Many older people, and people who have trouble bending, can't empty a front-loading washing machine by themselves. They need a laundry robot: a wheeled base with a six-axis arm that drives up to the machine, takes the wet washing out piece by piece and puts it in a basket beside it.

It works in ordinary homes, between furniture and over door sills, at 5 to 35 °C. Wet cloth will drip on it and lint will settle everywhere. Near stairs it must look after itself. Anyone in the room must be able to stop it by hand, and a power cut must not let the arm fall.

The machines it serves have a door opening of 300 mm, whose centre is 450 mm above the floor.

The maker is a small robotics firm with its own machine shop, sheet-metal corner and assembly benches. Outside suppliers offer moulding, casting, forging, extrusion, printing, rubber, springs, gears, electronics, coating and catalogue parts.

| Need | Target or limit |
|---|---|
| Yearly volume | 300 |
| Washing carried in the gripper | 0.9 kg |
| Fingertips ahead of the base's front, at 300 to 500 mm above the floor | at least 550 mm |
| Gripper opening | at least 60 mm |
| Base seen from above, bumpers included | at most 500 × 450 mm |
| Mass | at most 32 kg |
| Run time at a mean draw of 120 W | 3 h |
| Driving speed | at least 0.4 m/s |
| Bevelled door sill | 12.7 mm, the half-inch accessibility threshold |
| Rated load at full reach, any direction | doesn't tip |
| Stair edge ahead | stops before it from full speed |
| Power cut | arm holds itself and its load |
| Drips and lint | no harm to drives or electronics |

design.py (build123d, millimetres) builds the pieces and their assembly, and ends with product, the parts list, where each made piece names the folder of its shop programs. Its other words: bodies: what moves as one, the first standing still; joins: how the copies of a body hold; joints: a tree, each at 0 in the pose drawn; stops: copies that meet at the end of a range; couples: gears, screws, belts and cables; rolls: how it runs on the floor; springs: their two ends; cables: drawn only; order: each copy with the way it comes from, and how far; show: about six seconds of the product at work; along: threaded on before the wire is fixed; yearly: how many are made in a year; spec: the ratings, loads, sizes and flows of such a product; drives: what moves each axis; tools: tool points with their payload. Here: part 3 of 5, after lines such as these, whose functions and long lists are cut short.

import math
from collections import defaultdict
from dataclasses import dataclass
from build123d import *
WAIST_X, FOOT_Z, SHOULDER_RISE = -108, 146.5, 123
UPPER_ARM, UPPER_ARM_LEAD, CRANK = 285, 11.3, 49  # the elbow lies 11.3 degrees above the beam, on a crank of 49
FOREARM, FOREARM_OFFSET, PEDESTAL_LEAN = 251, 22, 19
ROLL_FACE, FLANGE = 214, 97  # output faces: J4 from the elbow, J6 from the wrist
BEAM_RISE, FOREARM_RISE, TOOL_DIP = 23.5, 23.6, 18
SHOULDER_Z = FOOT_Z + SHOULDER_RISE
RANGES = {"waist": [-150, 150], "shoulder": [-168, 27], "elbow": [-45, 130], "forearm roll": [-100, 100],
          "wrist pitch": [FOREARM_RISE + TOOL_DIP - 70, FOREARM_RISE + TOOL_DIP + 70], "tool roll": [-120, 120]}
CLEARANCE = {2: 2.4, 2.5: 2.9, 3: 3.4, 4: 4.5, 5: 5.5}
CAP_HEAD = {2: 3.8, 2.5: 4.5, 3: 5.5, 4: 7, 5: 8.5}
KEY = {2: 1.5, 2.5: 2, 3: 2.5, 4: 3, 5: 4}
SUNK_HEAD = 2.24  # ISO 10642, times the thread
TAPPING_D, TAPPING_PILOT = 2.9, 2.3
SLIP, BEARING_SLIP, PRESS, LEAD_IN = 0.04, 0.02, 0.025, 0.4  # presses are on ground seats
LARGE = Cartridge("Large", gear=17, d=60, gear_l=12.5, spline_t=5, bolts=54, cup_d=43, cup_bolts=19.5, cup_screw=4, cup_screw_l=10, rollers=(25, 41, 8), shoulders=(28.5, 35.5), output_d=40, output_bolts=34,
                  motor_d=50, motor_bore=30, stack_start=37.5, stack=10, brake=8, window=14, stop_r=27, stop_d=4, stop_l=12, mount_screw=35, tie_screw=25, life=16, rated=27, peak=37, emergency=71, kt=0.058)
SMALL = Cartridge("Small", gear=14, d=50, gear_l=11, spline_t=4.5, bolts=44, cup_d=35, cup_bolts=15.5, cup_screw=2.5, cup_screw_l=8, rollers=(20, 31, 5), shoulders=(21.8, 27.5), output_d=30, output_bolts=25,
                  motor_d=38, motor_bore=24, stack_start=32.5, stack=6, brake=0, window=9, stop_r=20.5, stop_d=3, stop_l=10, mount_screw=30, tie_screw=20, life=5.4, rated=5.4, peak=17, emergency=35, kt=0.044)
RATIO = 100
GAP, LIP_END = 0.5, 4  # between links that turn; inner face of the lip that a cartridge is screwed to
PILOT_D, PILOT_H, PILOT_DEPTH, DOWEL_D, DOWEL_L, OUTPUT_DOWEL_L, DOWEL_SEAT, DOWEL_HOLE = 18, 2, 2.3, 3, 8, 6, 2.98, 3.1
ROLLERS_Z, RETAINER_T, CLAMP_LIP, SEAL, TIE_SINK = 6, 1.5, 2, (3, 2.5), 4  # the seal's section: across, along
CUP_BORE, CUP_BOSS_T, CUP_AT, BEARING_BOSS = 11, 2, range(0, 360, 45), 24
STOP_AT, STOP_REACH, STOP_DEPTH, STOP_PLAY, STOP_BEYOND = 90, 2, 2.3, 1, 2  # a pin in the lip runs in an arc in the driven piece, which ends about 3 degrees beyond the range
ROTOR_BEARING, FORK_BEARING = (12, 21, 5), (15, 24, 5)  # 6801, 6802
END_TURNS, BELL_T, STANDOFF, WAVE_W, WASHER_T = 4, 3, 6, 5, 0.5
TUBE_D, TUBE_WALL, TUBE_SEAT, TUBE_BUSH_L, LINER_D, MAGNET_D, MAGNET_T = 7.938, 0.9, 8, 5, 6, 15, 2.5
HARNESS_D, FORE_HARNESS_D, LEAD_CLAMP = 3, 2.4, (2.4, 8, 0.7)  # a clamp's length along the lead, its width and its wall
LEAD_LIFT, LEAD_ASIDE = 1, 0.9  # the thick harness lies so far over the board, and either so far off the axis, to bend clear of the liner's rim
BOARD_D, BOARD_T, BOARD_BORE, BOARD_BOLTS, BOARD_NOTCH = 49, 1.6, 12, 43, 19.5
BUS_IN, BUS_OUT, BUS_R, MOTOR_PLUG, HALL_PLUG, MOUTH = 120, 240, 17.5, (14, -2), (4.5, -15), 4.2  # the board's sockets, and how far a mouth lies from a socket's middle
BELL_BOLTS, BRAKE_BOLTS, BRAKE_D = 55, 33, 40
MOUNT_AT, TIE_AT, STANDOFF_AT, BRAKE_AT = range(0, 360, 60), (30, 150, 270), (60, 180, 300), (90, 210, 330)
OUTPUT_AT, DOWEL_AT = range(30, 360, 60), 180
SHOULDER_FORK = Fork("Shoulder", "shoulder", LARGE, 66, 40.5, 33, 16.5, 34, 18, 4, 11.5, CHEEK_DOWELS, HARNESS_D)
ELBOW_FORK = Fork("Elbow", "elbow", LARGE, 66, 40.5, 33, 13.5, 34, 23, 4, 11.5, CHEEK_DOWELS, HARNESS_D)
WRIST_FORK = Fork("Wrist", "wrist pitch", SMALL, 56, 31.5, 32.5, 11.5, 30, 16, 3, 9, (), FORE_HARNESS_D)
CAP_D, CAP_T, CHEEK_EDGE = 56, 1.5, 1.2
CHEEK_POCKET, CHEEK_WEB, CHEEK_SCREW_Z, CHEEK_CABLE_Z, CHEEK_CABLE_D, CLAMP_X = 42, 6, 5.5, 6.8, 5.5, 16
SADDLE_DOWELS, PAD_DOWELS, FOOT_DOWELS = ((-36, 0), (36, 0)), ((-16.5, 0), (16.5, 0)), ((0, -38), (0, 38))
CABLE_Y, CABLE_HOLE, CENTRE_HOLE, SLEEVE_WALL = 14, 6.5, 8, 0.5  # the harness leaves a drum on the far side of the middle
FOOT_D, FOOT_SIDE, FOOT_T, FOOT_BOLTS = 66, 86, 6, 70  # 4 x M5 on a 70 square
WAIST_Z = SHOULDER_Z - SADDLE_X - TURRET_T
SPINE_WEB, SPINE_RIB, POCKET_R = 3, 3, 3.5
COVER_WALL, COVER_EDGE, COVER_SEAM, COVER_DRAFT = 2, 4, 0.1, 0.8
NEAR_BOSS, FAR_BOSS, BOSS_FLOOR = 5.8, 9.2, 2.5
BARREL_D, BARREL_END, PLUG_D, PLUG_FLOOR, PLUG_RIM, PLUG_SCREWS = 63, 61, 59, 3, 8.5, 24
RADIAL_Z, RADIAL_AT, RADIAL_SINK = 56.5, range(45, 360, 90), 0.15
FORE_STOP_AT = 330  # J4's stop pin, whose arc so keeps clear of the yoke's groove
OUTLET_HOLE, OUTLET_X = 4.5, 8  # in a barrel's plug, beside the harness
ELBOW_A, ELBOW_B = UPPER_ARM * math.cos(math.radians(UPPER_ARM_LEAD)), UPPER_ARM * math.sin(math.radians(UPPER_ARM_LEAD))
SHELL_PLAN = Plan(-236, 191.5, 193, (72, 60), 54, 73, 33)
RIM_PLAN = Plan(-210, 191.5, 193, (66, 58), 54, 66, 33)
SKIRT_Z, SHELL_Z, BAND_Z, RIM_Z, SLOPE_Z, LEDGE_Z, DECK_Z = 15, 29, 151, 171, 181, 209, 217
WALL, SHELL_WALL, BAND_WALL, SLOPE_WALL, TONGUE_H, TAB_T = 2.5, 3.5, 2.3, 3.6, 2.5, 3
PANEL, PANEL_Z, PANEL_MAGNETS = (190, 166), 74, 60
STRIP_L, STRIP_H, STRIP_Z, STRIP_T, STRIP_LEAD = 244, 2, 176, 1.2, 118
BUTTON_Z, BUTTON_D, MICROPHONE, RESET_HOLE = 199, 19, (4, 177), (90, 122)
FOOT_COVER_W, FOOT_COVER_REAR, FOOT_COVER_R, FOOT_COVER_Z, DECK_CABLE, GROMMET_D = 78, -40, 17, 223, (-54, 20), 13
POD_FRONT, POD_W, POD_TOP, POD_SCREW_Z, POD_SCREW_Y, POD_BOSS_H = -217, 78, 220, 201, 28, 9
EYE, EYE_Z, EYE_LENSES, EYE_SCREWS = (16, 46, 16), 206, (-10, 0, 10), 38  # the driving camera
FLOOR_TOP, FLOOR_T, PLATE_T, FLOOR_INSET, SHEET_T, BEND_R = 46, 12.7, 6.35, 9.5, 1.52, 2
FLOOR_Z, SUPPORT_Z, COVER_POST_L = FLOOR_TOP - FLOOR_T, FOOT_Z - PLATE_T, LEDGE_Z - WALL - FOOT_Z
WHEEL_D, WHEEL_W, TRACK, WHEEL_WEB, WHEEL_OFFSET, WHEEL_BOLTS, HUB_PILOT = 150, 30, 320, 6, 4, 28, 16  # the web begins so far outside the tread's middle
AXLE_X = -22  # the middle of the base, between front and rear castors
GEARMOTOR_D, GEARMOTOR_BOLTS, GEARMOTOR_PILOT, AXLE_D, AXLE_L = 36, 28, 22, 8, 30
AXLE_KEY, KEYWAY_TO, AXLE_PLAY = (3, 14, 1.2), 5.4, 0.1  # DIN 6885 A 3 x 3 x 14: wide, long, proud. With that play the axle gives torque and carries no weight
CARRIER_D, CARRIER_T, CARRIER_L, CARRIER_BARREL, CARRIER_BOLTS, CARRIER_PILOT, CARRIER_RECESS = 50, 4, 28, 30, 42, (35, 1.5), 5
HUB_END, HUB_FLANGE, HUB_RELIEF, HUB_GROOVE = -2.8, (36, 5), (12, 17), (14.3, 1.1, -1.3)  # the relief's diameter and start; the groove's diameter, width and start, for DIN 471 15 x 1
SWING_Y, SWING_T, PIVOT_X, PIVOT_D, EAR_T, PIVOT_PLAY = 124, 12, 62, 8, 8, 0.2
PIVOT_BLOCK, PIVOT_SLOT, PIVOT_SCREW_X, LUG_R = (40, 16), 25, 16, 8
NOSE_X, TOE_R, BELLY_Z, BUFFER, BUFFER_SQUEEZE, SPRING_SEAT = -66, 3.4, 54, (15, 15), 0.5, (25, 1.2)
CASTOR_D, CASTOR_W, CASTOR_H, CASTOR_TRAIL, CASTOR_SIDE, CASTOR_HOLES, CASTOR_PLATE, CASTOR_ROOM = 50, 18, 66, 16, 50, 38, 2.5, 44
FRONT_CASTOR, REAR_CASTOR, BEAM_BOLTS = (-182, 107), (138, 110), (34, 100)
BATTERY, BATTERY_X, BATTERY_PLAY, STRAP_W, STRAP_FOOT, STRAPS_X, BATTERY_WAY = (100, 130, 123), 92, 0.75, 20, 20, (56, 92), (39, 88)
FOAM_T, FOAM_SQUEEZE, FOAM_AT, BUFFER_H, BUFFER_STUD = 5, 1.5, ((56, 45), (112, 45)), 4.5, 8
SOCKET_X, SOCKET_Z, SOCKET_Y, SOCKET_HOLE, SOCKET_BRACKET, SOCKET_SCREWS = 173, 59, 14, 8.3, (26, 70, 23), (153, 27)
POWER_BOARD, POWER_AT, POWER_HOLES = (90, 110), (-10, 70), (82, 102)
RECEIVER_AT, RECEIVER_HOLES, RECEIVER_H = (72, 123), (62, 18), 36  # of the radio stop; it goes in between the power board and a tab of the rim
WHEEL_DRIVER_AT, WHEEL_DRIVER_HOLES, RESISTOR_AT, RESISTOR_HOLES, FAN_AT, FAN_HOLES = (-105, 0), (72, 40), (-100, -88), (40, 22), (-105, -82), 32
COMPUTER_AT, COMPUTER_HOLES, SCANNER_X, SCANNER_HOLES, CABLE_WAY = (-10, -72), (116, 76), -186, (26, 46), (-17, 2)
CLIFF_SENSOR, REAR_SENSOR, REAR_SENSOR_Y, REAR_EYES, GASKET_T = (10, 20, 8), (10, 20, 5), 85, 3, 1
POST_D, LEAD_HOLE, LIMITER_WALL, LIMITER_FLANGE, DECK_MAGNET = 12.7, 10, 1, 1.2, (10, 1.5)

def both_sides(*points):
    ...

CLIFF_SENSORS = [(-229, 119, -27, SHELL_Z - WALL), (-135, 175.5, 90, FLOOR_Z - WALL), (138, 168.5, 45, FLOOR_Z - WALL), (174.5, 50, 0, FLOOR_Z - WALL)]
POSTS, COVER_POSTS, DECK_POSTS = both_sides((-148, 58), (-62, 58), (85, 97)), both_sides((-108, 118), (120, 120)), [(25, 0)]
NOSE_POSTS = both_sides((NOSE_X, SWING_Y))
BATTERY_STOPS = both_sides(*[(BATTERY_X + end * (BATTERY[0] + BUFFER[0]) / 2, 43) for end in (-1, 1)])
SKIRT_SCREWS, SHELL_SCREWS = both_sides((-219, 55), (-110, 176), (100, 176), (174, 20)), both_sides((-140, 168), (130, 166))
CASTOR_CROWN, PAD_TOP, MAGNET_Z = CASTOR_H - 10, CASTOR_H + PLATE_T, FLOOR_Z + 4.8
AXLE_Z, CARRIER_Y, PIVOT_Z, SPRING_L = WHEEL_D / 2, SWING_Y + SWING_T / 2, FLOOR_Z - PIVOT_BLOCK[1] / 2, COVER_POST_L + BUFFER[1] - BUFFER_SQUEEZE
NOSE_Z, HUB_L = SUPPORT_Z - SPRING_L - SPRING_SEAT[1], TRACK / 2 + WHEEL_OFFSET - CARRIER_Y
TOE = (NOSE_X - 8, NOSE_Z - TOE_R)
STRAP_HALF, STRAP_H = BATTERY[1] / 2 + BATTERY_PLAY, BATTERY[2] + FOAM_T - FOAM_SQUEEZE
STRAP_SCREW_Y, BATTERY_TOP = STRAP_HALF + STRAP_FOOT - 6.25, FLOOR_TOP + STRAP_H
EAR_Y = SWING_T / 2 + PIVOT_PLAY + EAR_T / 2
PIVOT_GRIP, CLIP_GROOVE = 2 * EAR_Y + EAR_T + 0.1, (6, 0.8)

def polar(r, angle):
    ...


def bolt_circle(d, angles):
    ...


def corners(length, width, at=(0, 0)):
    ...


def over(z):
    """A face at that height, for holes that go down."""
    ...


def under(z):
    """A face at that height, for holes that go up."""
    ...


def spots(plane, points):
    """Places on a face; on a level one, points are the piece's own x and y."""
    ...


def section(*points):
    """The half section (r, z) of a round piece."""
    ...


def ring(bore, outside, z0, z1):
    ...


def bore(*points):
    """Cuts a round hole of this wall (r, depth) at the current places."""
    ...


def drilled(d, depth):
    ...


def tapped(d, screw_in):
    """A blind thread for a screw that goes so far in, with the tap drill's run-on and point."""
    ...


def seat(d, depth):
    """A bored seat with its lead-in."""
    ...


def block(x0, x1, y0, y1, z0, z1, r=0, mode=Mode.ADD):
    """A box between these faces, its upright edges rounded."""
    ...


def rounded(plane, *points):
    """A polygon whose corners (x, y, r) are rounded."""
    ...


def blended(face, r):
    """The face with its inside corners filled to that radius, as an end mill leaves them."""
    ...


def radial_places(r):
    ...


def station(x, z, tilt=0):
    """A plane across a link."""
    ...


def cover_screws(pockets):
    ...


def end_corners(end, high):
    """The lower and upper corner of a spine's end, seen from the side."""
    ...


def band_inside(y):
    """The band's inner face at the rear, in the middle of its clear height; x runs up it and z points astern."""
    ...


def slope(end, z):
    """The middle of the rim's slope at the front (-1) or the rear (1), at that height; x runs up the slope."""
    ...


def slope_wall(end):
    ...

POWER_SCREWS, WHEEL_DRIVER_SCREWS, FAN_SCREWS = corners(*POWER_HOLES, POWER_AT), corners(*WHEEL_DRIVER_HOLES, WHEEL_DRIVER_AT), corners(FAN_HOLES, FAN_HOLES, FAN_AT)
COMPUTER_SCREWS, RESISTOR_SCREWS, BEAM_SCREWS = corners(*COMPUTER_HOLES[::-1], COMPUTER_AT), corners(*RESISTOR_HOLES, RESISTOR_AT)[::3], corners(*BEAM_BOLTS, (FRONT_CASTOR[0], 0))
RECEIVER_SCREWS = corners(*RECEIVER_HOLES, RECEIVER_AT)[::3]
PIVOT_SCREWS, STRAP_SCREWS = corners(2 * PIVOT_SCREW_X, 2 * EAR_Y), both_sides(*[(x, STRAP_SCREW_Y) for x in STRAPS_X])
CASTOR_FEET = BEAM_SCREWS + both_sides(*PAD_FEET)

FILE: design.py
def make_post(length):
    with BuildPart() as post:
        revolve(section((0, 0), (POST_D / 2 - 0.5, 0), (POST_D / 2, 0.5), (POST_D / 2, length - 0.5), (POST_D / 2 - 0.5, length), (0, length)), Axis.Z)
        with Locations(under(0), over(length)):
            tapped(5, 10)
    return post.part


def make_swing_arm(side):
    """Carries motor and wheel ahead of its pivot, and the spring on its nose. In the robot's x and z, y from its own middle; the wheel is on that side."""
    flank, outer, sole = Plane.XZ.offset(SWING_T / 2), Plane((AXLE_X, side * SWING_T / 2, AXLE_Z), (1, 0, 0), (0, side, 0)), NOSE_Z - 2 * TOE_R
    with BuildPart() as arm:
        with BuildSketch(flank) as sketch:
            add(rounded(Plane.XY, (TOE[0], sole), (AXLE_X, sole), (AXLE_X, BELLY_Z), (PIVOT_X - LUG_R, BELLY_Z), (PIVOT_X - LUG_R, PIVOT_Z), (PIVOT_X + LUG_R, PIVOT_Z), (PIVOT_X + LUG_R, AXLE_Z - 6, 12),
                        (AXLE_X, AXLE_Z + 15), (AXLE_X, NOSE_Z), (TOE[0], NOSE_Z)))
            for at, r in (((PIVOT_X, PIVOT_Z), LUG_R), ((AXLE_X, AXLE_Z), CARRIER_D / 2), (TOE, TOE_R)):
                with Locations(at):
                    Circle(r)
            add(blended(sketch.face(), 5))
        extrude(amount=-SWING_T)
        with spots(outer, [(0, 0)]):
            seat(CARRIER_PILOT[0] + SLIP, CARRIER_RECESS)
            drilled(GEARMOTOR_PILOT + SLIP, SWING_T)
        for d, circle in ((CLEARANCE[3], GEARMOTOR_BOLTS), (3, CARRIER_BOLTS)):
            with spots(outer, bolt_circle(circle, RADIAL_AT)):
                drilled(d, SWING_T)
        with spots(flank, [(PIVOT_X, PIVOT_Z)]):
            drilled(PIVOT_D, SWING_T)
        with spots(over(NOSE_Z), [(NOSE_X, 0)]):
            drilled(5, 2 * TOE_R)
    return arm.part


def make_pivot_block():
    """Hangs under the floor plate (z = 0). So low a pivot keeps the wheel's load steady when it drives or brakes."""
    (long, high), inner, outer = PIVOT_BLOCK, EAR_Y - EAR_T / 2, EAR_Y + EAR_T / 2
    with BuildPart() as clevis:
        block(-long / 2, long / 2, -outer, outer, -high, 0, r=2)
        block(-PIVOT_SLOT / 2, PIVOT_SLOT / 2, -inner, inner, -high, 0, r=3.3, mode=Mode.SUBTRACT)
        with spots(Plane.XZ.offset(outer), [(0, -high / 2)]):
            drilled(PIVOT_D, 2 * outer)
        with spots(over(0), PIVOT_SCREWS):
            tapped(4, 20 - FLOOR_T)
    return clevis.part


def make_pivot_pin():
    """Its head bears at z = 0; the groove takes a DIN 6799 clip 6."""
    r, grip, (groove_d, groove_w) = (PIVOT_D - 0.05) / 2, PIVOT_GRIP, CLIP_GROOVE
    with BuildPart() as pin:
        revolve(section((0, -2), (5.5, -2), (5.5, 0), (r, 0), (r, grip), (groove_d / 2, grip), (groove_d / 2, grip + groove_w), (r, grip + groove_w),
                        (r, grip + 2.3), (r - 0.5, grip + 2.8), (0, grip + 2.8)), Axis.Z)
    return pin.part


def make_wheel_carrier():
    """Holds the wheel's two bearings, the outer one at the middle of the tread. z outward from the swing arm, in which its pilot lies."""
    (pilot_d, pilot_l), race, width, r, barrel = CARRIER_PILOT, (FORK_BEARING[1] + BEARING_SLIP) / 2, FORK_BEARING[2], CARRIER_D / 2, CARRIER_BARREL / 2
    with BuildPart() as carrier:
        revolve(section((race + LEAD_IN, -pilot_l), (pilot_d / 2 - LEAD_IN, -pilot_l), (pilot_d / 2, LEAD_IN - pilot_l), (pilot_d / 2, 0), (r, 0), (r, CARRIER_T), (barrel + 1, CARRIER_T), (barrel, CARRIER_T + 1),
                        (barrel, CARRIER_L), (race + LEAD_IN, CARRIER_L), (race, CARRIER_L - LEAD_IN), (race, CARRIER_L - width), (race - 1.2, CARRIER_L - width), (race - 1.2, width), (race, width),
                        (race, LEAD_IN - pilot_l)), Axis.Z)
        with spots(over(CARRIER_T), bolt_circle(CARRIER_BOLTS, RADIAL_AT)):
            drilled(CLEARANCE[3], CARRIER_T)
    return carrier.part


def make_wheel_hub(grooves=True):
    """A spindle in the carrier's bearings, held between its shoulder and a circlip. The motor's axle slides into it and drives it by a key. z as in the carrier."""
    r, hole, pilot, (flange_d, flange_t), (relief_d, relief_z) = (FORK_BEARING[0] + 0.01) / 2, (AXLE_D + AXLE_PLAY) / 2, (HUB_PILOT - SLIP) / 2, HUB_FLANGE, HUB_RELIEF
    groove_d, groove_w, groove_z = HUB_GROOVE
    with BuildPart() as hub:
        revolve(section((hole + LEAD_IN, HUB_END), (r - LEAD_IN, HUB_END), (r, HUB_END + LEAD_IN), (r, CARRIER_L), (8.8, CARRIER_L), (8.8, HUB_L - flange_t), (flange_d / 2, HUB_L - flange_t), (flange_d / 2, HUB_L),
                        (pilot, HUB_L), (pilot, HUB_L + 3.5), (pilot - 0.5, HUB_L + 4), (relief_d / 2, HUB_L + 4), (relief_d / 2, relief_z), (hole, relief_z), (hole, HUB_END + LEAD_IN)), Axis.Z)
        with spots(over(HUB_L), bolt_circle(WHEEL_BOLTS, RADIAL_AT)):
            drilled(4, flange_t)
        if grooves:
            revolve(ring(groove_d, 2 * r + 1, groove_z, groove_z + groove_w), Axis.Z, mode=Mode.SUBTRACT)
            block(0, KEYWAY_TO, -(AXLE_KEY[0] + BEARING_SLIP) / 2, (AXLE_KEY[0] + BEARING_SLIP) / 2, HUB_END, relief_z, mode=Mode.SUBTRACT)
    return hub.part


def make_wheel():
    """z outward from the hub's face."""
    r, z0, z1 = WHEEL_D / 2, -WHEEL_OFFSET - WHEEL_W / 2, WHEEL_W / 2 - WHEEL_OFFSET
    with BuildPart() as wheel:
        revolve(section((HUB_PILOT / 2, 0), (r - 14, 0), (r - 14, z0), (r, z0), (r, z1), (r - 14, z1), (r - 14, WHEEL_WEB), (HUB_PILOT / 2, WHEEL_WEB)), Axis.Z)
        fillet([e for e in wheel.edges().filter_by(GeomType.CIRCLE) if e.radius > r - 1], 5)
        with spots(over(WHEEL_WEB), bolt_circle(WHEEL_BOLTS, RADIAL_AT)):
            drilled(CLEARANCE[4], WHEEL_WEB)
        with spots(over(WHEEL_WEB), bolt_circle(78, range(0, 360, 60))):
            drilled(22, WHEEL_WEB)
    return wheel.part


def make_gearmotor():
    """Planetary gearbox, brushless motor and encoder behind the face z = 0."""
    r = GEARMOTOR_D / 2
    with BuildPart() as motor:
        revolve(section((0, -100), (r - 3, -100), (r - 3, -88), (r, -88), (r, -40), (r - 0.6, -39), (r, -38), (r, 0), (GEARMOTOR_PILOT / 2, 0), (GEARMOTOR_PILOT / 2, 3), (AXLE_D / 2 + 0.02, 3), (AXLE_D / 2 + 0.02, -20), (0, -20)), Axis.Z)
        with spots(over(0), bolt_circle(GEARMOTOR_BOLTS, RADIAL_AT)):
            drilled(3, 6)
    return motor.part


def make_axle():
    """With its key."""
    wide, long, proud = AXLE_KEY
    with BuildPart() as axle:
        revolve(section((0, -19.9), (AXLE_D / 2 - 0.01, -19.9), (AXLE_D / 2 - 0.01, AXLE_L), (0, AXLE_L)), Axis.Z)
        with BuildSketch(Plane.YZ):
            with Locations((0, AXLE_L - 2 - long / 2)):
                SlotOverall(long, wide, rotation=90)
        extrude(amount=AXLE_D / 2 + proud)
    return axle.part

def make_castor_plate():
    half = CASTOR_SIDE / 2
    with BuildPart() as plate:
        block(-half, half, -half, half, CASTOR_H - CASTOR_PLATE, CASTOR_H, r=5)
        revolve(section((0, CASTOR_H - 1), (18, CASTOR_H - 1), (18, CASTOR_CROWN + 0.05), (5.03, CASTOR_CROWN + 0.05), (5.03, CASTOR_H - 3), (0, CASTOR_H - 3)), Axis.Z)
        with spots(over(CASTOR_H), corners(CASTOR_HOLES, CASTOR_HOLES)):
            drilled(CLEARANCE[5], CASTOR_PLATE)
    return plate.part


def make_castor_fork():
    axle, half = CASTOR_D / 2, CASTOR_W / 2 + 0.3
    with BuildPart() as fork:
        extrude(rounded(Plane.XZ, (-15, CASTOR_CROWN), (-15, CASTOR_D), (CASTOR_TRAIL - 4, axle - 7, 4), (CASTOR_TRAIL + 8, axle - 7, 4), (18, CASTOR_CROWN)), half + 2.5, both=True)
        block(-CASTOR_D, CASTOR_D, -half, half, 0, CASTOR_D + 2.5, mode=Mode.SUBTRACT)
        revolve(ring(0, 10, CASTOR_CROWN - 1, CASTOR_H - 3.05), Axis.Z)
        with BuildSketch(Plane.XZ):
            with Locations((CASTOR_TRAIL, axle)):
                Circle(3)
        extrude(amount=half + 3.5, both=True)
    return fork.part


def make_castor_wheel():
    with BuildPart() as wheel:
        revolve(ring(6.06, CASTOR_D, -CASTOR_W / 2, CASTOR_W / 2), Axis.Z)
        fillet([e for e in wheel.edges().filter_by(GeomType.CIRCLE) if e.radius > 5], 4)
    return wheel.part


def make_battery():
    with BuildPart() as pack:
        Box(*BATTERY, align=(Align.CENTER, Align.CENTER, Align.MIN))
        fillet(pack.edges(), 4)
    return pack.part


def make_battery_strap():
    half, high, t, r = STRAP_HALF, STRAP_H, SHEET_T, BEND_R
    side = [(half + STRAP_FOOT, 0), (half + STRAP_FOOT, t), (half + t, t, r), (half + t, high + t, r + t)]
    inside = [(half, high, r), (half, 0, r + t)]
    flip = lambda points: [(-y, *rest) for y, *rest in reversed(points)]
    with BuildPart() as strap:
        extrude(rounded(Plane.YZ, *side, *flip(side), *flip(inside), *inside), STRAP_W / 2, both=True)
        with spots(over(t), both_sides((0, STRAP_SCREW_Y))):
            drilled(CLEARANCE[4], t)
    return strap.part


def make_foam_pad():
    """Drawn free; the straps draw the battery down on it by 30%."""
    with BuildPart() as pad:
        Box(STRAP_W, STRAP_W, FOAM_T, align=(Align.CENTER, Align.CENTER, Align.MIN))
    return pad.part


def make_buffer(d, high):
    """Rubber, with an M5 stud below z = 0."""
    with BuildPart() as buffer:
        revolve(section((0, -BUFFER_STUD), (2.5, -BUFFER_STUD), (2.5, 0), (d / 2, 0), (d / 2, high - 1), (d / 2 - 1, high), (0, high)), Axis.Z)
    return buffer.part


def make_socket_bracket():
    """Its outer face is x = 0."""
    (deep, wide, high), t, r = SOCKET_BRACKET, SHEET_T, BEND_R
    with BuildPart() as bracket:
        extrude(rounded(Plane.XZ, (-deep, 0), (0, 0, r + t), (0, high), (-t, high), (-t, t, r), (-deep, t)), wide / 2, both=True)
        with spots(over(t), both_sides((SOCKET_SCREWS[0] - SOCKET_X, SOCKET_SCREWS[1]))):
            drilled(CLEARANCE[4], t)
        with spots(Plane.YZ, [(y, SOCKET_Z - FLOOR_TOP) for y in (-SOCKET_Y, SOCKET_Y)]):
            drilled(SOCKET_HOLE, t)
    return bracket.part


def make_power_board():
    with BuildPart() as board:
        block(-POWER_BOARD[0] / 2, POWER_BOARD[0] / 2, -POWER_BOARD[1] / 2, POWER_BOARD[1] / 2, 0, BOARD_T, r=3)
        with spots(over(BOARD_T), corners(*POWER_HOLES)):
            drilled(2.7, BOARD_T)
    return board.part


def make_finned_unit(holes, high):
    """The computer and the wheel driver: a finned case on a flange 2 thick."""
    x, y = holes[0] / 2, holes[1] / 2
    with BuildPart() as unit:
        block(-x - 4, x + 4, -y - 6, y + 6, 0, 2, r=3)
        block(5 - x, x - 5, -y - 6, y + 6, 0, high, r=3)
        with BuildSketch(over(high)):
            with GridLocations(1, 6, 1, int(holes[1] / 6)):
                Rectangle(2 * x, 3.5)
        extrude(amount=-high / 4, mode=Mode.SUBTRACT)
        with spots(over(2), corners(*holes)):
            drilled(CLEARANCE[3], 2)
    return unit.part


def make_stop_receiver():
    """Radio and relays in a case on a flange 2 thick, with a screw at two corners."""
    x, y = RECEIVER_HOLES[0] / 2, RECEIVER_HOLES[1] / 2
    with BuildPart() as receiver:
        block(-x - 4, x + 4, -y - 6, y + 6, 0, 2, r=3)
        block(5 - x, x - 5, -y - 6, y + 6, 0, RECEIVER_H, r=3)
        with spots(over(2), corners(*RECEIVER_HOLES)[::3]):
            drilled(CLEARANCE[3], 2)
    return receiver.part


def make_fan():
    with BuildPart() as fan:
        block(-20, 20, -20, 20, 0, 10, r=3)
        revolve(ring(20, 38, 0, 10), Axis.Z, mode=Mode.SUBTRACT)
        with Locations((0, 0, 5)), PolarLocations(14.5, 7):
            Box(10.5, 7, 0.8, rotation=(35, 0, 0))
        with spots(over(10), corners(FAN_HOLES, FAN_HOLES)):
            drilled(CLEARANCE[3], 10)
    return fan.part


def make_scanner():
    """Hangs under the support plate (z = 0), its head at the height of the band."""
    with BuildPart() as scanner:
        block(-19, 19, -27, 27, -18, 0, r=4)
        revolve(section((0, 0), (17.5, 0), (17.5, 25), (15.5, 27), (0, 27)), Axis.Z)
        with spots(over(0), corners(*SCANNER_HOLES)):
            drilled(3, 7)
    return scanner.part


def make_cliff_sensor():
    """It looks along +z."""
    wide, long, high = CLIFF_SENSOR
    with BuildPart() as sensor:
        block(-wide / 2, wide / 2, -long / 2, long / 2, 0, high, r=2)
        with spots(over(high), both_sides((0, 4))):
            drilled(3.6, 1)
    return sensor.part


def make_rear_sensor():
    """It looks along +z from its face at z = 0."""
    high, wide, deep = REAR_SENSOR
    with BuildPart() as sensor:
        block(-high / 2, high / 2, -wide / 2, wide / 2, -deep, 0, r=1.5)
        with spots(over(0), both_sides((0, REAR_EYES))):
            drilled(3.6, 1)
    return sensor.part


def make_sensor_gasket():
    """Between a rear sensor and the band. Its web keeps the sender's light, which the band throws back, from the receiver."""
    high, wide, _ = REAR_SENSOR
    with BuildPart() as gasket:
        with BuildSketch():
            RectangleRounded(high, wide, 1.5)
            with Locations(*both_sides((0, REAR_EYES))):
                RectangleRounded(5.5, 4.5, 1, mode=Mode.SUBTRACT)
        extrude(amount=GASKET_T)
    return gasket.part


def make_dump_resistor():
    """Wirewound, in an aluminium case with a lug at two corners."""
    long, wide = RESISTOR_HOLES
    with BuildPart() as resistor:
        block(-long / 2 - 5, long / 2 + 5, -8, 8, 0, 16)
        for x, y in corners(long, wide)[::3]:
            block(x - 5, x + 5, y - 4, y + 4, 0, 2.5)
        with spots(over(2.5), corners(long, wide)[::3]):
            drilled(CLEARANCE[3], 2.5)
    return resistor.part


def make_driving_camera():
    """It looks along +z from its face at z = 0."""
    with BuildPart() as camera:
        block(-EYE[1] / 2, EYE[1] / 2, -EYE[2] / 2, EYE[2] / 2, -EYE[0], 0, r=3)
        with spots(over(0), [(x, 0) for x in EYE_LENSES]):
            bore((3.5, 0), (2.5, 1.5))
        with spots(over(0), [(-EYE_SCREWS / 2, 0), (EYE_SCREWS / 2, 0)]):
            drilled(2, 5.5)
    return camera.part


def make_button():
    r = BUTTON_D / 2
    with BuildPart() as button:
        revolve(section((0, -26), (r - 2, -26), (r - 2, -14), (r, -14), (r, 0), (12.5, 0), (12.5, 0.8), (10.5, 2.5), (8.5, 2.5), (8, 1.2), (7, 1.2), (7, 2), (0, 2.4)), Axis.Z)
    return button.part


def make_light_strip():
    with BuildPart() as strip:
        with BuildSketch():
            SlotOverall(STRIP_L, STRIP_H)
        extrude(amount=STRIP_T)
    return strip.part


def make_panel_part(socket):
    """The charging socket or the main switch, with an M8 x 1 bush."""
    with BuildPart() as part:
        revolve(section((0, -13), (3.25, -13), (3.25, -8), (4, -8), (4, 0), (5, 0), (5, 2), *([(2.8, 2), (2.8, -7), (0, -7)] if socket else [(3, 2), (3, 4), (0, 4)])), Axis.Z)
    return part.part


# ================================================================ standard parts
def make_screw(standard, d, length):
    r, tip = d / 2, 0.12 * d
    shank = [(0, -length), (r - tip, -length), (r, tip - length)]
    with BuildPart() as screw:
        if standard == "ISO4762":
            head, top, key = CAP_HEAD[d] / 2, d, KEY[d]
            revolve(section(*shank, (r, 0), (head, 0), (head, 0.9 * d), (head - 0.1 * d, d), (0, d)), Axis.Z)
        elif standard == "ISO10642":
            head, top, key = SUNK_HEAD * r, 0, {2.5: 1.5, 3: 2, 4: 2.5}[d]
            revolve(section(*shank, (r, r - head), (head, 0), (0, 0)), Axis.Z)
        elif standard == "ISO7380":
            top, key = 0.55 * d, 0.6 * d
            revolve(section(*shank, (r, 0), (0.95 * d, 0), (0.95 * d, 0.08 * d), (0.86 * d, 0.22 * d), (0.38 * d, top), (0, top)), Axis.Z)
        elif standard == "ISO4026":
            top, key = 0, r
            revolve(section(*shank, (r, 0), (0, 0)), Axis.Z)
        else:
            top, key = 2.4, 2
            revolve(section((0, -length), (0.3, -length), (r, 2.3 - length), (r, 0), (2.75, 0), (2.75, 1.3), (1.8, top), (0, top)), Axis.Z)
        with BuildSketch(over(top)):
            RegularPolygon(key / 2, 6, major_radius=False)
        extrude(amount=-0.45 * d, mode=Mode.SUBTRACT)
    return screw.part


def make_nut(d, flats, thick):
    with BuildPart() as nut:
        with BuildSketch():
            RegularPolygon(flats / 2, 6, major_radius=False, rotation=30)
            Circle(d / 2, mode=Mode.SUBTRACT)
        extrude(amount=thick)
    return nut.part


def make_spacer(d, flats, length, stud, thread):
    """Hexagon, with a stud below z = 0 and a thread in its top."""
    with BuildPart() as spacer:
        with BuildSketch():
            RegularPolygon(flats / 2, 6, major_radius=False)
        extrude(amount=length)
        Cylinder(d / 2, stud, align=(Align.CENTER, Align.CENTER, Align.MAX))
        with spots(over(length), [(0, 0)]):
            drilled(d, thread)
    return spacer.part


def make_pin(d, length, edge=0.3):
    with BuildPart() as pin:
        revolve(section((0, 0), (d / 2 - edge, 0), (d / 2, edge), (d / 2, length - edge), (d / 2 - edge, length), (0, length)), Axis.Z)
    return pin.part


def make_limiter(d, length):
    """Its flange lies on the moulding at z = 0, and its sleeve bears on the metal behind."""
    inner, outer, flange = CLEARANCE[d] / 2, d / 2 + LIMITER_WALL, 1.25 * d
    with BuildPart() as limiter:
        revolve(section((inner, -length), (outer, -length), (outer, 0), (flange, 0), (flange, LIMITER_FLANGE), (inner, LIMITER_FLANGE)), Axis.Z)
    return limiter.part


def make_e_clip():
    with BuildPart() as clip:
        with BuildSketch():
            Circle(6)
            Circle(3, mode=Mode.SUBTRACT)
            Polygon((0, -2.6), (2, -2.6), (7, -4), (7, 4), (2, 2.6), (0, 2.6), align=None, mode=Mode.SUBTRACT)
        extrude(amount=0.7)
    return clip.part


def make_circlip():
    """DIN 471 15 x 1, as it sits in its groove."""
    with BuildPart() as clip:
        with BuildSketch():
            with Locations((-0.4, 0)):
                Circle(8.95)
            with Locations((8.8, 0)):
                RectangleRounded(3.6, 7.6, 1.2)
            Circle(HUB_GROOVE[0] / 2, mode=Mode.SUBTRACT)
            Rectangle(12, 1.2, align=(Align.MIN, Align.CENTER), mode=Mode.SUBTRACT)
            with Locations(*both_sides((8.8, 2.2))):
                Circle(0.85, mode=Mode.SUBTRACT)
        extrude(amount=1)
    return clip.part


def make_bearing_ring(sizes, inner):
    bore_d, outside, width = sizes
    with BuildPart() as race:
        revolve(ring(bore_d, bore_d + 2.9, 0, width) if inner else ring(bore_d + 3, outside, 0, width), Axis.Z)
        chamfer([e for e in race.edges().filter_by(GeomType.CIRCLE) if abs(2 * e.radius - (bore_d if inner else outside)) < 0.01], 0.3)
        if not inner:  # the shields lie back from the faces
            for z in (0, width - 0.3):
                revolve(ring(bore_d, outside - 2.9, z, z + 0.3), Axis.Z, mode=Mode.SUBTRACT)
    return race.part


# ================================================================ where every copy sits, and how it goes in
PLACES, BODIES, BOUGHT_SCREWS, SLEEVES, STOP_ARCS = defaultdict(list), {"base": []}, {}, {}, {}
JOINS, JOINTS, COUPLES, DRIVES, STOPS, SPRINGS = [], [], [], [], [], []
FLIP, HERE, UP, DOWN = Rot(180, 0, 0), Location(), [0, 0, 1], [0, 0, -1]


def frame(origin, x, z):
    return Plane(origin, x, z).location


def at(place, x=0, y=0, z=0):
    return [round(v, 3) for v in (place * Pos(x, y, z)).position]


def way(place, x=0, y=0, z=1):
    return [round(v, 6) for v in (place * Pos(x, y, z)).position - place.position]


def put(piece, body, place):
    PLACES[piece].append(place)
    name = f"{piece}-{len(PLACES[piece])}"
    BODIES.setdefault(body, []).append(name)
    return name


def step(names, direction=None, travel=None):
    names = [names] if isinstance(names, str) else list(names)
    return {"put": names, "from": direction, "travel": travel} if direction else {"put": names}


def group(name, steps, direction, travel):
    """Built aside, then put in as one."""
    return [{"group": name, "steps": steps}, step("@" + name, direction, travel)]


def screws(standard, d, length, body, face, points):
    """One step: screws whose heads bear on that face. Machine screws are set with medium threadlocker; those at mouldings have a nylon patch instead."""
    kind = {"ISO4762": "Cap screw", "ISO10642": "Sunk screw", "ISO7380": "Button screw", "ISO4026": "Set screw", "TAPPING": "Tapping screw"}[standard]
    size = f"{d}x{length}" if standard == "TAPPING" else f"M{d}x{length}"
    BOUGHT_SCREWS[f"{kind} {size}"] = {"bought": f"{standard} {size}"}
    return step([put(f"{kind} {size}", body, face * Pos(x, y)) for x, y in points], way(face), length + 2)


def upward(points):
    """The same points on a face that is turned over."""
    return [(x, -y) for x, y in points]


def join(a, b, how):
    JOINS.append([a, b, how])


def sleeve(d, length, body, place, on, direction):
    piece = f"Sleeve {d}x{length}"
    SLEEVES[piece] = {"bought": f"nylon tube {d} x {d - 2 * SLEEVE_WALL:g}, cut to {length}", "material": "PA6", "finish": "white plastic", "grams": 0.1}
    name = put(piece, body, place)
    join(name, on, "glue")
    return step(name, direction, length + 2)


def dowels(body, face, points, tight_in, proud=DOWEL_L / 2):
    """One step: dowels pressed into that face, which stand so far out of it."""
    names = [put("Dowel 3x8", body, face * Pos(x, y, proud - DOWEL_L)) for x, y in points]
    for name in names:
        join(name, tight_in, "press")
    return step(names, way(face), DOWEL_L)


def through_moulding(standard, d, length, thick, face, points):
    """Two steps: steel limiters into a moulding's holes, and the screws that clamp them."""
    piece = f"Limiter M{d}x{thick}"
    SLEEVES[piece] = {"bought": f"flanged compression limiter M{d} x {thick}", "material": "steel DC01", "finish": "zinc steel", "grams": 1}
    return [step([put(piece, "base", face * Pos(x, y)) for x, y in points], way(face), thick + 2), screws(standard, d, length, "base", face * Pos(0, 0, LIMITER_FLANGE), points)]


def hinge(name, on, moves, place, **more):
    JOINTS.append({"name": name, "type": "hinge", "on": on, "moves": moves, "at": at(place), "axis": way(place), **more})


UPPER = Pos(WAIST_X, 0, SHOULDER_Z) * Rot(0, -BEAM_RISE, 0)
ELBOW = UPPER * Pos(ELBOW_A, 0, ELBOW_B) * Rot(0, -CRANK, 0)
FORE = Pos(ELBOW.position) * Rot(0, 0, 180) * Rot(0, -FOREARM_RISE, 0)
TOOL = Pos(at(FORE, FOREARM, 0, FOREARM_OFFSET)) * Rot(0, 0, 180) * Rot(0, TOOL_DIP, 0)
FAR, NEAR = [0, 1, 0], [0, -1, 0]
J1 = frame((WAIST_X, 0, WAIST_Z), (1, 0, 0), DOWN)
J2 = frame(at(UPPER, y=-SHOULDER_FORK.span), DOWN, FAR)
J3 = frame(at(ELBOW, y=-ELBOW_FORK.span), way(FORE * Rot(0, -PEDESTAL_LEAN, 0), 1, 0, 0), FAR)
J4 = frame(at(FORE, ROLL_FACE, 0, FOREARM_OFFSET), way(FORE), way(FORE, -1, 0, 0))
J5 = frame(at(TOOL, y=WRIST_FORK.span), way(TOOL, 1, 0, 0), FAR)
J6 = frame(at(TOOL, FLANGE), way(TOOL), way(TOOL, -1, 0, 0))
# The driven piece's frame on each output face
TURRET, YOKE, HAND = J1 * FLIP, frame(at(J4), NEAR, way(FORE, 1, 0, 0)), frame(at(J6), NEAR, way(TOOL, 1, 0, 0))
SHOULDER_CHEEK, ELBOW_CHEEK, WRIST_CHEEK = frame(at(J2), way(UPPER, 1, 0, 0), NEAR), frame(at(J3), way(ELBOW, -1, 0, 0), NEAR), frame(at(J5), way(FORE, -1, 0, 0), NEAR)


def bearing(number, inner_body, outer_body, place):
    return [put(f"Bearing {number} inner", inner_body, place), put(f"Bearing {number} outer", outer_body, place)]


def lead_clamp(body, place, on, d, lift=0):
    return stuck(f"{'Raised lead' if lift else 'Lead'} clamp {d}", body, place, on, travel=6)


def lead_lift(d):
    return LEAD_LIFT * (d == HARNESS_D)


def joint(name, size, housing, on, moves, here, driven, speed, lead=None, fork=None, housing_moves=False, stop_at=STOP_AT):
    """Builds a cartridge, slides it into its housing and onto the stop pin's tail, and screws it to the lip. In a fork, spacers for the drum end hold the board; else screws do.
    lead: the socket and the diameter of the harness that goes through the hollow shaft."""
    rotor, out, back, front = f"{name} rotor", driven * FLIP, way(here), way(here, z=-1)
    part = lambda piece, body, place=here: put(f"{size.name} {piece}", body, place)
    case, stator, shaft, magnets = part("motor case", on), part("stator", on), part("rotor shaft", rotor), part("rotor", rotor)
    first, second = (bearing(6801, rotor, on, here * Pos(0, 0, z)) for z in (size.web_end - ROTOR_BEARING[2], size.rear))
    brake = [put("Brake", on, here), put("Brake disc", rotor, here)] if size.brake else []
    washer, bell = put("Wave washer", on, here * Pos(0, 0, size.rear + ROTOR_BEARING[2])), part("end bell", on)
    casing, clamp, spline, seal, wave = part("gear housing", on), part("clamp ring", on), part("circular spline", on), part("lip seal", on), part("wave generator", rotor)
    rollers, retainer = [part("bearing inner", moves, out), part("bearing outer", on)], part("retainer", moves, out * Pos(0, 0, size.bearing_end))
    flange, cup, tube = part("output flange", moves, out), part("flexspline", moves, out), part("cable tube", moves, out)
    bush = put("Tube bush", rotor, here * Pos(0, 0, size.rear + ROTOR_BEARING[2] + GAP - TUBE_BUSH_L))
    # The joint's only encoder magnet lies under the board, which lifts off over it. Hall sensors in the stator read the rotor
    magnet = put("Output magnet ring", moves, out * Pos(0, 0, size.tube_end - MAGNET_T))
    bell_face, board_face, board = here * Pos(0, 0, size.rear + BELL_T), here * Pos(0, 0, size.board + BOARD_T), put("Driver board", on, here * Pos(0, 0, size.board))
    posts = bolt_circle(BOARD_BOLTS, STANDOFF_AT)
    standoffs = [put("Standoff", on, bell_face * Pos(x, y)) for x, y in posts]
    dowel = put("Dowel 3x6", moves, out * Pos(*polar(size.output_bolts / 2, DOWEL_AT), LIP_END - GAP - OUTPUT_DOWEL_L))
    pin_place = here * Pos(*polar(size.stop_r, stop_at), -STOP_REACH)
    pin = part("stop pin", on, pin_place)
    for a, b, how in ((stator, case, "glue"), (magnets, shaft, "press"), (first[0], shaft, "press"), (second[0], shaft, "press"), (first[1], case, "glue"), (wave, shaft, "press"),
                      (rollers[0], flange, "press"), (rollers[1], casing, "glue"), (tube, flange, "glue"), (bush, shaft, "glue"), (magnet, tube, "glue"), (dowel, flange, "press"),
                      (pin, housing, "press"), (seal, housing, "press"), *([(brake[1], shaft, "press")] if brake else [])):
        join(a, b, how)
    # The dowel is pressed into the bare flange, which lies on an anvil
    gear = [step(casing), step(rollers, back, 28), *group(f"{name} flange", [step(flange), step(dowel, front, 7)], front, 20), step(clamp, back, 20), step(retainer, back, 20), step(cup, back, 18),
            screws("ISO4762", size.cup_screw, size.cup_screw_l, moves, out * Pos(0, 0, size.cup_z + CUP_BOSS_T), bolt_circle(size.cup_bolts, CUP_AT)), step(spline, back, 10)]
    # The wave generator is pressed home on the bare shaft, backed from the rear; the flexspline then slides over it as the housing's skirt goes onto the motor case
    steps = [step(case), step(stator, back, 30),
             *group(rotor, [step(shaft), step(bush, back, 7), step(magnets, front, 32), step(first, front, 15), *([step(brake, back, 22)] if brake else []), step(second, back, 10)], back, 50),
             step(washer, back, 5), step(bell, back, 12),
             *([screws("ISO4762", 2.5, 8, on, bell_face, bolt_circle(BELL_BOLTS, TIE_AT)), screws("ISO4762", 2.5, 6, on, bell_face, bolt_circle(BRAKE_BOLTS, BRAKE_AT))] if brake else []),
             step(wave, front, 8), *group(f"{name} gear", gear, front, 15),
             screws("ISO4762", 2.5, size.tie_screw, on, here * Pos(0, 0, LIP_END + TIE_SINK) * FLIP, upward(bolt_circle(size.bolts, TIE_AT))),
             step(tube, back, 80), step(magnet, back, 5), sleeve(LINER_D, size.tube_end + 2 * GAP, moves, out * Pos(0, 0, -GAP), tube, back),
             step(standoffs, back, 10), step(board, back, 5),
             step([part("end spacer", on, board_face * Pos(x, y)) for x, y in posts], back, 7) if fork else screws("ISO4762", 2.5, 5, on, board_face, posts)]
    if lead:
        steps.append(lead_clamp(on, board_face * Rot(0, 0, lead[0]) * Pos(BUS_R - MOUTH - LEAD_CLAMP[0] / 2, 0, 0), board, lead[1], lead_lift(lead[1])))
    sense, (x, y, _) = -1 if housing_moves else 1, (driven.inverse() * pin_place).position
    low, high = sorted(math.degrees(math.atan2(y, x)) + sense * limit for limit in RANGES[name])
    STOP_ARCS[name] = (round(low - STOP_BEYOND), round(high + STOP_BEYOND))
    hinge(name, *(on, moves)[::sense], here, range=RANGES[name])
    hinge(rotor, on, rotor, here)
    COUPLES.append({"follows": rotor, "drive": name, "ratio": -sense * RATIO, "between": [wave, cup], "unit": True})
    DRIVES.append({"joint": name, "by": [stator, magnets], "rated": size.rated, "peak": size.peak, "speed": speed, "brake": bool(brake)})
    return [step(housing), step(pin, front, size.stop_l), *group(f"{name} cartridge", steps, back, 85),
            screws("ISO10642", 3, size.mount_screw, on, here * Pos(0, 0, GAP) * FLIP, upward(bolt_circle(size.bolts, MOUNT_AT))), step(seal, front, 7)]


def fork_joint(fork, drum_body, fork_body, here, cheek, speed, drum_moves):
    """A drum between two cheeks. At elbow and wrist it is the drum that moves. Both harness leads are plugged in before the drum end goes on."""
    tube, end_face, idle = put(f"{fork.name} drum", drum_body, here), here * Pos(0, 0, 2 * fork.span - GAP), cheek * Pos(0, 0, -2 * fork.span) * FLIP
    steps = joint(fork.axis, fork.size, tube, drum_body, fork_body, here, cheek, speed, (BUS_IN if drum_moves else BUS_OUT, fork.lead), fork, drum_moves)
    end, support = put(f"{fork.size.name} drum end", drum_body, end_face), bearing(6802, drum_body, fork_body, idle)
    near, far = put(f"{fork.name} drive cheek", fork_body, cheek), put(f"{fork.name} far cheek", fork_body, idle)
    caps = [put("Joint cap", fork_body, side * Pos(0, 0, fork.thick - CAP_T)) for side in (cheek, idle)]
    for a, b, how in ((support[0], end, "press"), (caps[0], near, "glue"), (caps[1], far, "glue")):
        join(a, b, how)
    return [*steps, *group(f"{fork.axis} end", [step(end), step(support, FAR, 8)], FAR, 6),
            screws("ISO10642", 2.5, 6, drum_body, end_face * Pos(0, 0, -RADIAL_SINK), bolt_circle(BOARD_BOLTS, STANDOFF_AT)), step(far, FAR, 8), step(near, NEAR, 6),
            sleeve(CHEEK_CABLE_D, fork.base - CHEEK_POCKET // 2, fork_body, cheek * frame((CHEEK_POCKET / 2, 0, CHEEK_CABLE_Z), (0, 1, 0), (1, 0, 0)), near, way(cheek, 1, 0, 0)),
            screws("ISO4762", 3, 10, fork_body, cheek * Pos(0, 0, CHEEK_WEB), bolt_circle(fork.size.output_bolts, OUTPUT_AT)),
            lead_clamp(fork_body, cheek * Pos(CLAMP_X, 0, CHEEK_WEB), near, fork.lead), step(caps[0], NEAR, 4), step(caps[1], FAR, 4)]


def roll_joint(name, barrel, plug, plug_screw, on, moves, here, driven, carried=list, outlet=False):
    """A plug on the link, and over it the barrel with its cartridge and the steps that carried() gives. The board is open to the hand until then."""
    front, turned = way(here, z=-1), here * Rot(0, 0, 180)
    return [step(put(plug, on, turned), front, 10), screws("ISO10642", 4, plug_screw, on, here * Pos(0, 0, BARREL_END) * FLIP, [(-PLUG_SCREWS / 2, 0), (PLUG_SCREWS / 2, 0)]),
            sleeve(CABLE_HOLE, 10, on, turned * Pos(0, CABLE_Y, BARREL_END), f"{plug}-1", front),
            *([sleeve(OUTLET_HOLE, 5, on, turned * Pos(OUTLET_X, CABLE_Y, BARREL_END), f"{plug}-1", front)] if outlet else []),
            *group(f"{name} barrel", joint(name, SMALL, put(barrel, on, here), on, moves, here, driven, 225, (BUS_OUT, FORE_HARNESS_D), stop_at=FORE_STOP_AT if outlet else STOP_AT) + carried(), front, 15),
            *[screws("ISO10642", 2.5, 6, on, here * place, [(0, 0)]) for place in radial_places(BARREL_D / 2 - RADIAL_SINK)]]


def on_output(piece, body, place, thick, size):
    return [step(put(piece, body, place), way(place), 8), screws("ISO10642", 3, 10, body, place * Pos(0, 0, thick), bolt_circle(size.output_bolts, OUTPUT_AT))]


def centre_sleeve(body, place, thick, on):
    return sleeve(CENTRE_HOLE, 3.5, body, place * Pos(0, 0, thick - 3.5), on, way(place))


def link_covers(link, body, place, pockets):
    face = frame(at(place, y=way(place, 0, 1, 0)[1] * (SPINE_WEB / 2 + BOSS_FLOOR)), way(place, 1, 0, 0), FAR)
    side = round(way(place, 0, 1, 0)[1])
    return [step(put(f"{link} near cover", body, place), NEAR, 60), step(put(f"{link} far cover", body, place), FAR, 60),
            screws("TAPPING", TAPPING_D, 13, body, face, [(x, -side * z) for x, z in cover_screws(pockets)])]


def stuck(piece, body, place, on, direction=None, travel=12):
    name = put(piece, body, place)
    join(name, on, "glue")
    return step(name, direction or way(place), travel)


def on_skin(rows, upper, share, y):
    """A place on a link's upper or lower face, that share of the way from one row to the next."""
    on = lambda row, y: (lambda x, z: Vector(x, y, z))(*end_corners(station(*row[:3]), row[4] - 2 * abs(y) * math.tan(math.radians(COVER_DRAFT)))[upper])
    a, b = (on(row, y) for row in rows)
    return frame(a + (b - a) * share, b - a, (b - a).cross(on(rows[0], y + 1) - a) * (1 if upper else -1))


def droop():
    """How far a swing arm turns, wheel down, until its toe meets the floor plate."""
    dx, dz = PIVOT_X - TOE[0], TOE[1] - PIVOT_Z
    return round(math.degrees(math.atan2(dz, dx) - math.asin((FLOOR_TOP + TOE_R - PIVOT_Z) / math.hypot(dx, dz))), 2)


def castor(body, x, y):
    k, place = len(PLACES["Castor plate"]) + 1, Pos(x, y, 0)
    fork, wheel, axle = f"castor {k} fork", f"castor {k} wheel", place * frame((CASTOR_TRAIL, 0, CASTOR_D / 2), (1, 0, 0), FAR)
    parts = [put("Castor plate", body, place), put("Castor fork", fork, place), put("Castor wheel", wheel, axle)]
    hinge(fork, body, fork, place * Pos(0, 0, CASTOR_H - 7))
    hinge(wheel, fork, wheel, axle)
    WHEELS.append([wheel, parts[2]])
    return [step(parts, DOWN, 10), screws("ISO4762", 5, 8, body, place * Pos(0, 0, CASTOR_H - CASTOR_PLATE) * FLIP, corners(CASTOR_HOLES, CASTOR_HOLES))]


def rear_castor(side):
    x, y = REAR_CASTOR[0], side * REAR_CASTOR[1]
    return group(f"rear castor {side:+}", [step(put("Castor pad", "base", frame((x, y, CASTOR_H + PLATE_T / 2), (1, 0, 0), (0, 0, side)))), *castor("base", x, y)], UP, 50)


def wheel_drive(side, word):
    """On a level floor the buffer on the swing arm's nose is squeezed against the spring's guide post, and the wheel bears about 100 N. Over a dip the long spring keeps it down with 32 to 25 N,
    wherever the arm is. Stronger springs would lift the rear castors when the loaded arm reaches ahead."""
    arm_body, wheel_body, outward, inward = f"{word} swing arm", f"{word} wheel", [0, side, 0], [0, -side, 0]
    along = lambda y, x=AXLE_X, z=AXLE_Z: frame((x, side * y, z), (1, 0, 0), outward)
    motor_face, face, pin_place, nose = along(SWING_Y - SWING_T / 2), along(CARRIER_Y), along(SWING_Y - EAR_Y - EAR_T / 2, PIVOT_X, PIVOT_Z), Pos(NOSE_X, side * SWING_Y, NOSE_Z + SPRING_SEAT[1])
    clevis, arm = put("Pivot block", "base", Pos(PIVOT_X, side * SWING_Y, FLOOR_Z)), put(f"{word.title()} swing arm", arm_body, Pos(0, side * SWING_Y, 0))
    motor, wheel = [put("Gearmotor", arm_body, motor_face), put("Gearmotor axle", wheel_body, motor_face)], put("Wheel", wheel_body, face * Pos(0, 0, HUB_L))
    carrier, hub, clip = put("Wheel carrier", arm_body, face), put("Wheel hub", wheel_body, face), put("Hub clip", wheel_body, face * Pos(0, 0, HUB_GROOVE[2] + 0.05))
    inner, outer = (bearing(6802, wheel_body, arm_body, face * Pos(0, 0, z)) for z in (0, CARRIER_L - FORK_BEARING[2]))
    buffer, spring = put("Buffer", arm_body, nose), put("Wheel spring", "base", nose)
    for race in (inner[0], outer[0]):
        join(race, hub, "press")
    hinge(arm_body, "base", arm_body, frame((PIVOT_X, side * SWING_Y, PIVOT_Z), (1, 0, 0), NEAR), range=[0, droop()])
    hinge(wheel_body, arm_body, wheel_body, frame(at(face, z=CARRIER_L / 2), (1, 0, 0), FAR))
    STOPS.extend([{"joint": arm_body, "at": 0, "between": [buffer, GUIDE_POSTS[side > 0]]}, {"joint": arm_body, "at": droop(), "between": [arm, "Floor plate-1"]}])
    SPRINGS.append({"copy": spring, "from": [arm_body, at(nose)], "to": ["base", at(nose, z=SPRING_L)]})
    DRIVES.append({"joint": wheel_body, "by": motor, "rated": 2, "peak": 5, "speed": 410, "brake": False})
    WHEELS.append([wheel_body, wheel])
    return [step(clevis, DOWN, 10), screws("ISO4762", 4, 20, "base", Pos(PIVOT_X, side * SWING_Y, FLOOR_TOP), PIVOT_SCREWS),
            *group(arm_body, [step(arm), step(motor, inward, 32), screws("ISO4762", 3, 12, arm_body, face * Pos(0, 0, -CARRIER_RECESS), bolt_circle(GEARMOTOR_BOLTS, RADIAL_AT)),
                              *group(f"{word} hub", [step(carrier), step(outer, outward, 7), step(hub, outward, 33), step(inner, inward, 9), step(clip, inward, 4)], outward, 25),
                              screws("ISO4762", 3, 12, arm_body, face * Pos(0, 0, CARRIER_T), bolt_circle(CARRIER_BOLTS, RADIAL_AT)),
                              step(wheel, outward, 25), screws("ISO4762", 4, 10, wheel_body, face * Pos(0, 0, HUB_L + WHEEL_WEB), bolt_circle(WHEEL_BOLTS, RADIAL_AT)),
                              step(put("Spring seat", arm_body, nose * Pos(0, 0, -SPRING_SEAT[1])), UP, 5), step(buffer, UP, 10)], UP, 60),
            step(put("Pivot pin", "base", pin_place), inward, 35), step(put("Pivot clip", "base", pin_place * Pos(0, 0, PIVOT_GRIP + 0.05)), [-1, 0, 0], 12), step(spring, UP, 20)]


def level(z):
    return Pos(0, 0, z)


def from_below(d, length, z, points):
    return screws("ISO4762", d, length, "base", level(z) * FLIP, upward(points))


def from_above(d, length, z, points):
    return screws("ISO4762", d, length, "base", level(z), points)


def standing(piece, z, points, travel=10):
    return step([put(piece, "base", Pos(x, y, z)) for x, y in points], UP, travel)


WHEELS = []
POWER, COMPUTER = Pos(*POWER_AT, FOOT_Z + STANDOFF), Pos(*COMPUTER_AT, FOOT_Z) * Rot(0, 0, 90)
SOCKETS = [frame((SOCKET_X, y, SOCKET_Z), (0, 1, 0), (1, 0, 0)) for y in (-SOCKET_Y, SOCKET_Y)]
BUTTON, POD_SEAT = slope(1, BUTTON_Z).location, slope(-1, POD_SCREW_Z).location
EYE_PLACE = frame((POD_FRONT + 2, 0, EYE_Z), (0, -1, 0), (-1, 0, 0))

CLIFF_PLACES = [Pos(x, side * y, z) * Rot(0, 0, side * turn) * FLIP for x, y, turn, z in CLIFF_SENSORS for side in (-1, 1)]

# Running gear: four fixed castors, and a sprung wheel on each side between them. The base takes a bevelled sill of 13 at 0.3 m/s. With the arm drawn in, its controller keeps to 0.5 m/s ahead
# and 0.3 astern, within which it stops in the cliff sensors' lead. It keeps the tool to 1 m/s and 3 m/s2 over the base, and to 0.25 m/s and 1 m/s2 past its edge, so that grabbing brakes don't tip it.
GUIDE_POSTS = [put("Cover post", "base", Pos(x, y, SUPPORT_Z - COVER_POST_L)) for x, y in NOSE_POSTS]
UPPER_DECK = [step(put("Support plate", "base", HERE)), standing("Cover post", FOOT_Z, COVER_POSTS + DECK_POSTS), from_below(5, 16, SUPPORT_Z, COVER_POSTS + DECK_POSTS),
              standing("Deck buffer", FOOT_Z + COVER_POST_L, DECK_POSTS, 12), step(GUIDE_POSTS, DOWN, 10), from_above(5, 16, FOOT_Z, NOSE_POSTS),
              step(put("Scanner", "base", Pos(SCANNER_X, 0, SUPPORT_Z)), DOWN, 30), from_above(3, 12, FOOT_Z, corners(*SCANNER_HOLES, (SCANNER_X, 0)))]
ORDER = [step(put("Floor plate", "base", HERE)), *wheel_drive(-1, "left"), *wheel_drive(1, "right"), standing("Beam spacer", FLOOR_TOP, CASTOR_FEET),
         *group("front castors", [step(put("Castor beam", "base", HERE)), *[s for x, y in both_sides(FRONT_CASTOR) for s in castor("base", x, y)]], UP, 50),
         *rear_castor(-1), *rear_castor(1), from_above(5, 35, PAD_TOP, CASTOR_FEET), standing("Buffer", FLOOR_TOP, BATTERY_STOPS),
         *[stuck("Foam pad", "base", Pos(x, y, FLOOR_TOP), "Floor plate-1") for x, y in both_sides(*FOAM_AT)],
         standing("Wheel driver", FLOOR_TOP, [WHEEL_DRIVER_AT]), from_above(3, 8, FLOOR_TOP + 2, WHEEL_DRIVER_SCREWS),
         standing("Dump resistor", FLOOR_TOP, [RESISTOR_AT]), from_above(3, 8, FLOOR_TOP + 2.5, RESISTOR_SCREWS),
         *group("sockets", [step(put("Socket bracket", "base", Pos(SOCKET_X, 0, FLOOR_TOP))),
                            step([put("Charging socket", "base", SOCKETS[0]), put("Main switch", "base", SOCKETS[1])], [1, 0, 0], 15),
                            step([put("Socket nut", "base", place * Pos(0, 0, -SHEET_T) * FLIP) for place in SOCKETS], [-1, 0, 0], 13)], UP, 20),
         from_above(4, 10, FLOOR_TOP + SHEET_T, both_sides(SOCKET_SCREWS)),
         standing("Post", FLOOR_TOP, POSTS), from_below(5, 20, FLOOR_Z, POSTS), *group("upper deck", UPPER_DECK, UP, 70), from_above(5, 16, FOOT_Z, POSTS),
         *group("waist", [*joint("waist", LARGE, put("Arm foot", "base", J1), "base", "shoulder", J1, TURRET, 180), dowels("base", J1 * Pos(0, 0, WAIST_Z - FOOT_Z), FOOT_DOWELS, "Arm foot-1")], UP, 20),
         from_above(5, 12, FOOT_Z + FOOT_T, corners(FOOT_BOLTS, FOOT_BOLTS, (WAIST_X, 0))),
         *group("skirt", [step(put("Skirt", "base", HERE)), stuck("Bumper strip", "base", HERE, "Skirt-1", [-1, 0, 0]), stuck("Rear bumper strip", "base", HERE, "Skirt-1", [1, 0, 0]),
                          *[stuck("Cliff sensor", "base", place, "Skirt-1") for place in CLIFF_PLACES]], DOWN, 60),
         *through_moulding("ISO4762", 4, 10, WALL, level(FLOOR_Z - WALL) * FLIP, upward(SKIRT_SCREWS)),
         step(put("Shell", "base", HERE), UP, 210), *through_moulding("ISO4762", 4, 10, TAB_T, level(FLOOR_TOP + TAB_T), SHELL_SCREWS)]

# Rear panel, band, rim and foot cover
PANEL_SEATS = [frame((SHELL_PLAN.rear - FLOOR_INSET, y, MAGNET_Z), (0, 1, 0), (1, 0, 0)) for y in (-PANEL_MAGNETS, PANEL_MAGNETS)]
# The rear sensors sit right behind the band. Each sees 60 x 60 degrees, and so the floor from 350 astern; the strip on the skirt feels what lies nearer
REAR_WINDOWS = [band_inside(y).location * Pos(0, 0, -GASKET_T) for y in (-REAR_SENSOR_Y, REAR_SENSOR_Y)]
ORDER += [*group("rear panel", [step(put("Rear panel", "rear panel", HERE)), *[stuck("Panel magnet", "rear panel", place, "Rear panel-1", [-1, 0, 0]) for place in PANEL_SEATS]], [1, 0, 0], 20),
          *group("band", [step(put("Band", "base", HERE)), *[stuck("Sensor gasket", "base", place, "Band-1", way(place, z=-1)) for place in REAR_WINDOWS],
                          *[stuck("Rear sensor", "base", place, f"Sensor gasket-{k}", way(place, z=-1)) for k, place in enumerate(REAR_WINDOWS, 1)]], UP, 90),
          *group("rim", [step(put("Rim", "base", HERE)), step(put("Button", "base", BUTTON), way(BUTTON), 30),
                         step(put("Button nut", "base", BUTTON * Pos(0, 0, -slope_wall(1)) * FLIP * Rot(0, 0, 30)), way(BUTTON, z=-1), 26),
                         stuck("Light strip", "base", frame((RIM_PLAN.rear - STRIP_T - 0.3, 0, STRIP_Z), (0, 1, 0), (1, 0, 0)), "Rim-1"),
                         *group("pod", [step(put("Camera pod", "base", HERE)), step(put("Driving camera", "base", EYE_PLACE), [0.94, 0, -0.34], 55),
                                        screws("ISO4762", 2, 6, "base", EYE_PLACE * Pos(0, 0, 2), [(-EYE_SCREWS / 2, 0), (EYE_SCREWS / 2, 0)])], way(POD_SEAT), 15),
                         screws("TAPPING", TAPPING_D, 9.5, "base", POD_SEAT * Pos(0, 0, -slope_wall(-1)) * FLIP, [(0, -POD_SCREW_Y), (0, POD_SCREW_Y)])], UP, 70),
          *through_moulding("ISO7380", 5, 12, WALL, level(LEDGE_Z), COVER_POSTS)]
JOINTS.append({"name": "rear panel", "type": "slide", "on": "base", "moves": "rear panel", "at": at(PANEL_SEATS[0]), "axis": [1, 0, 0], "range": [0, 60], "loose": True, "comes_out": True,
               "holds_by": ["Panel magnet-1", "Floor plate-1"]})

# Computer, power board with its fuses, stop receiver, fan and battery go in from above, and are changed that way under the deck. Rim, band and shell lift off over the upright arm.
ORDER += [step(put("Computer", "base", COMPUTER), UP, 80), from_above(3, 8, FOOT_Z + 2, COMPUTER_SCREWS),
          standing("Standoff", FOOT_Z, POWER_SCREWS), step(put("Power board", "base", POWER), UP, 70), from_above(2.5, 5, FOOT_Z + STANDOFF + BOARD_T, POWER_SCREWS),
          standing("Stop receiver", FOOT_Z, [RECEIVER_AT], 80), from_above(3, 8, FOOT_Z + 2, RECEIVER_SCREWS),
          standing("Fan", FOOT_Z, [FAN_AT], 80), from_above(3, 16, FOOT_Z + 10, FAN_SCREWS), standing("Battery", BATTERY_TOP - BATTERY[2], [(BATTERY_X, 0)], 180),
          standing("Battery strap", FLOOR_TOP, [(x, 0) for x in STRAPS_X], 180), from_above(4, 10, FLOOR_TOP + SHEET_T, STRAP_SCREWS),
          stuck("Foot cover", "base", HERE, "Arm foot-1", UP, 30), standing("Grommet", FOOT_COVER_Z, [DECK_CABLE])]
join("Grommet-1", "Foot cover-1", "snap")
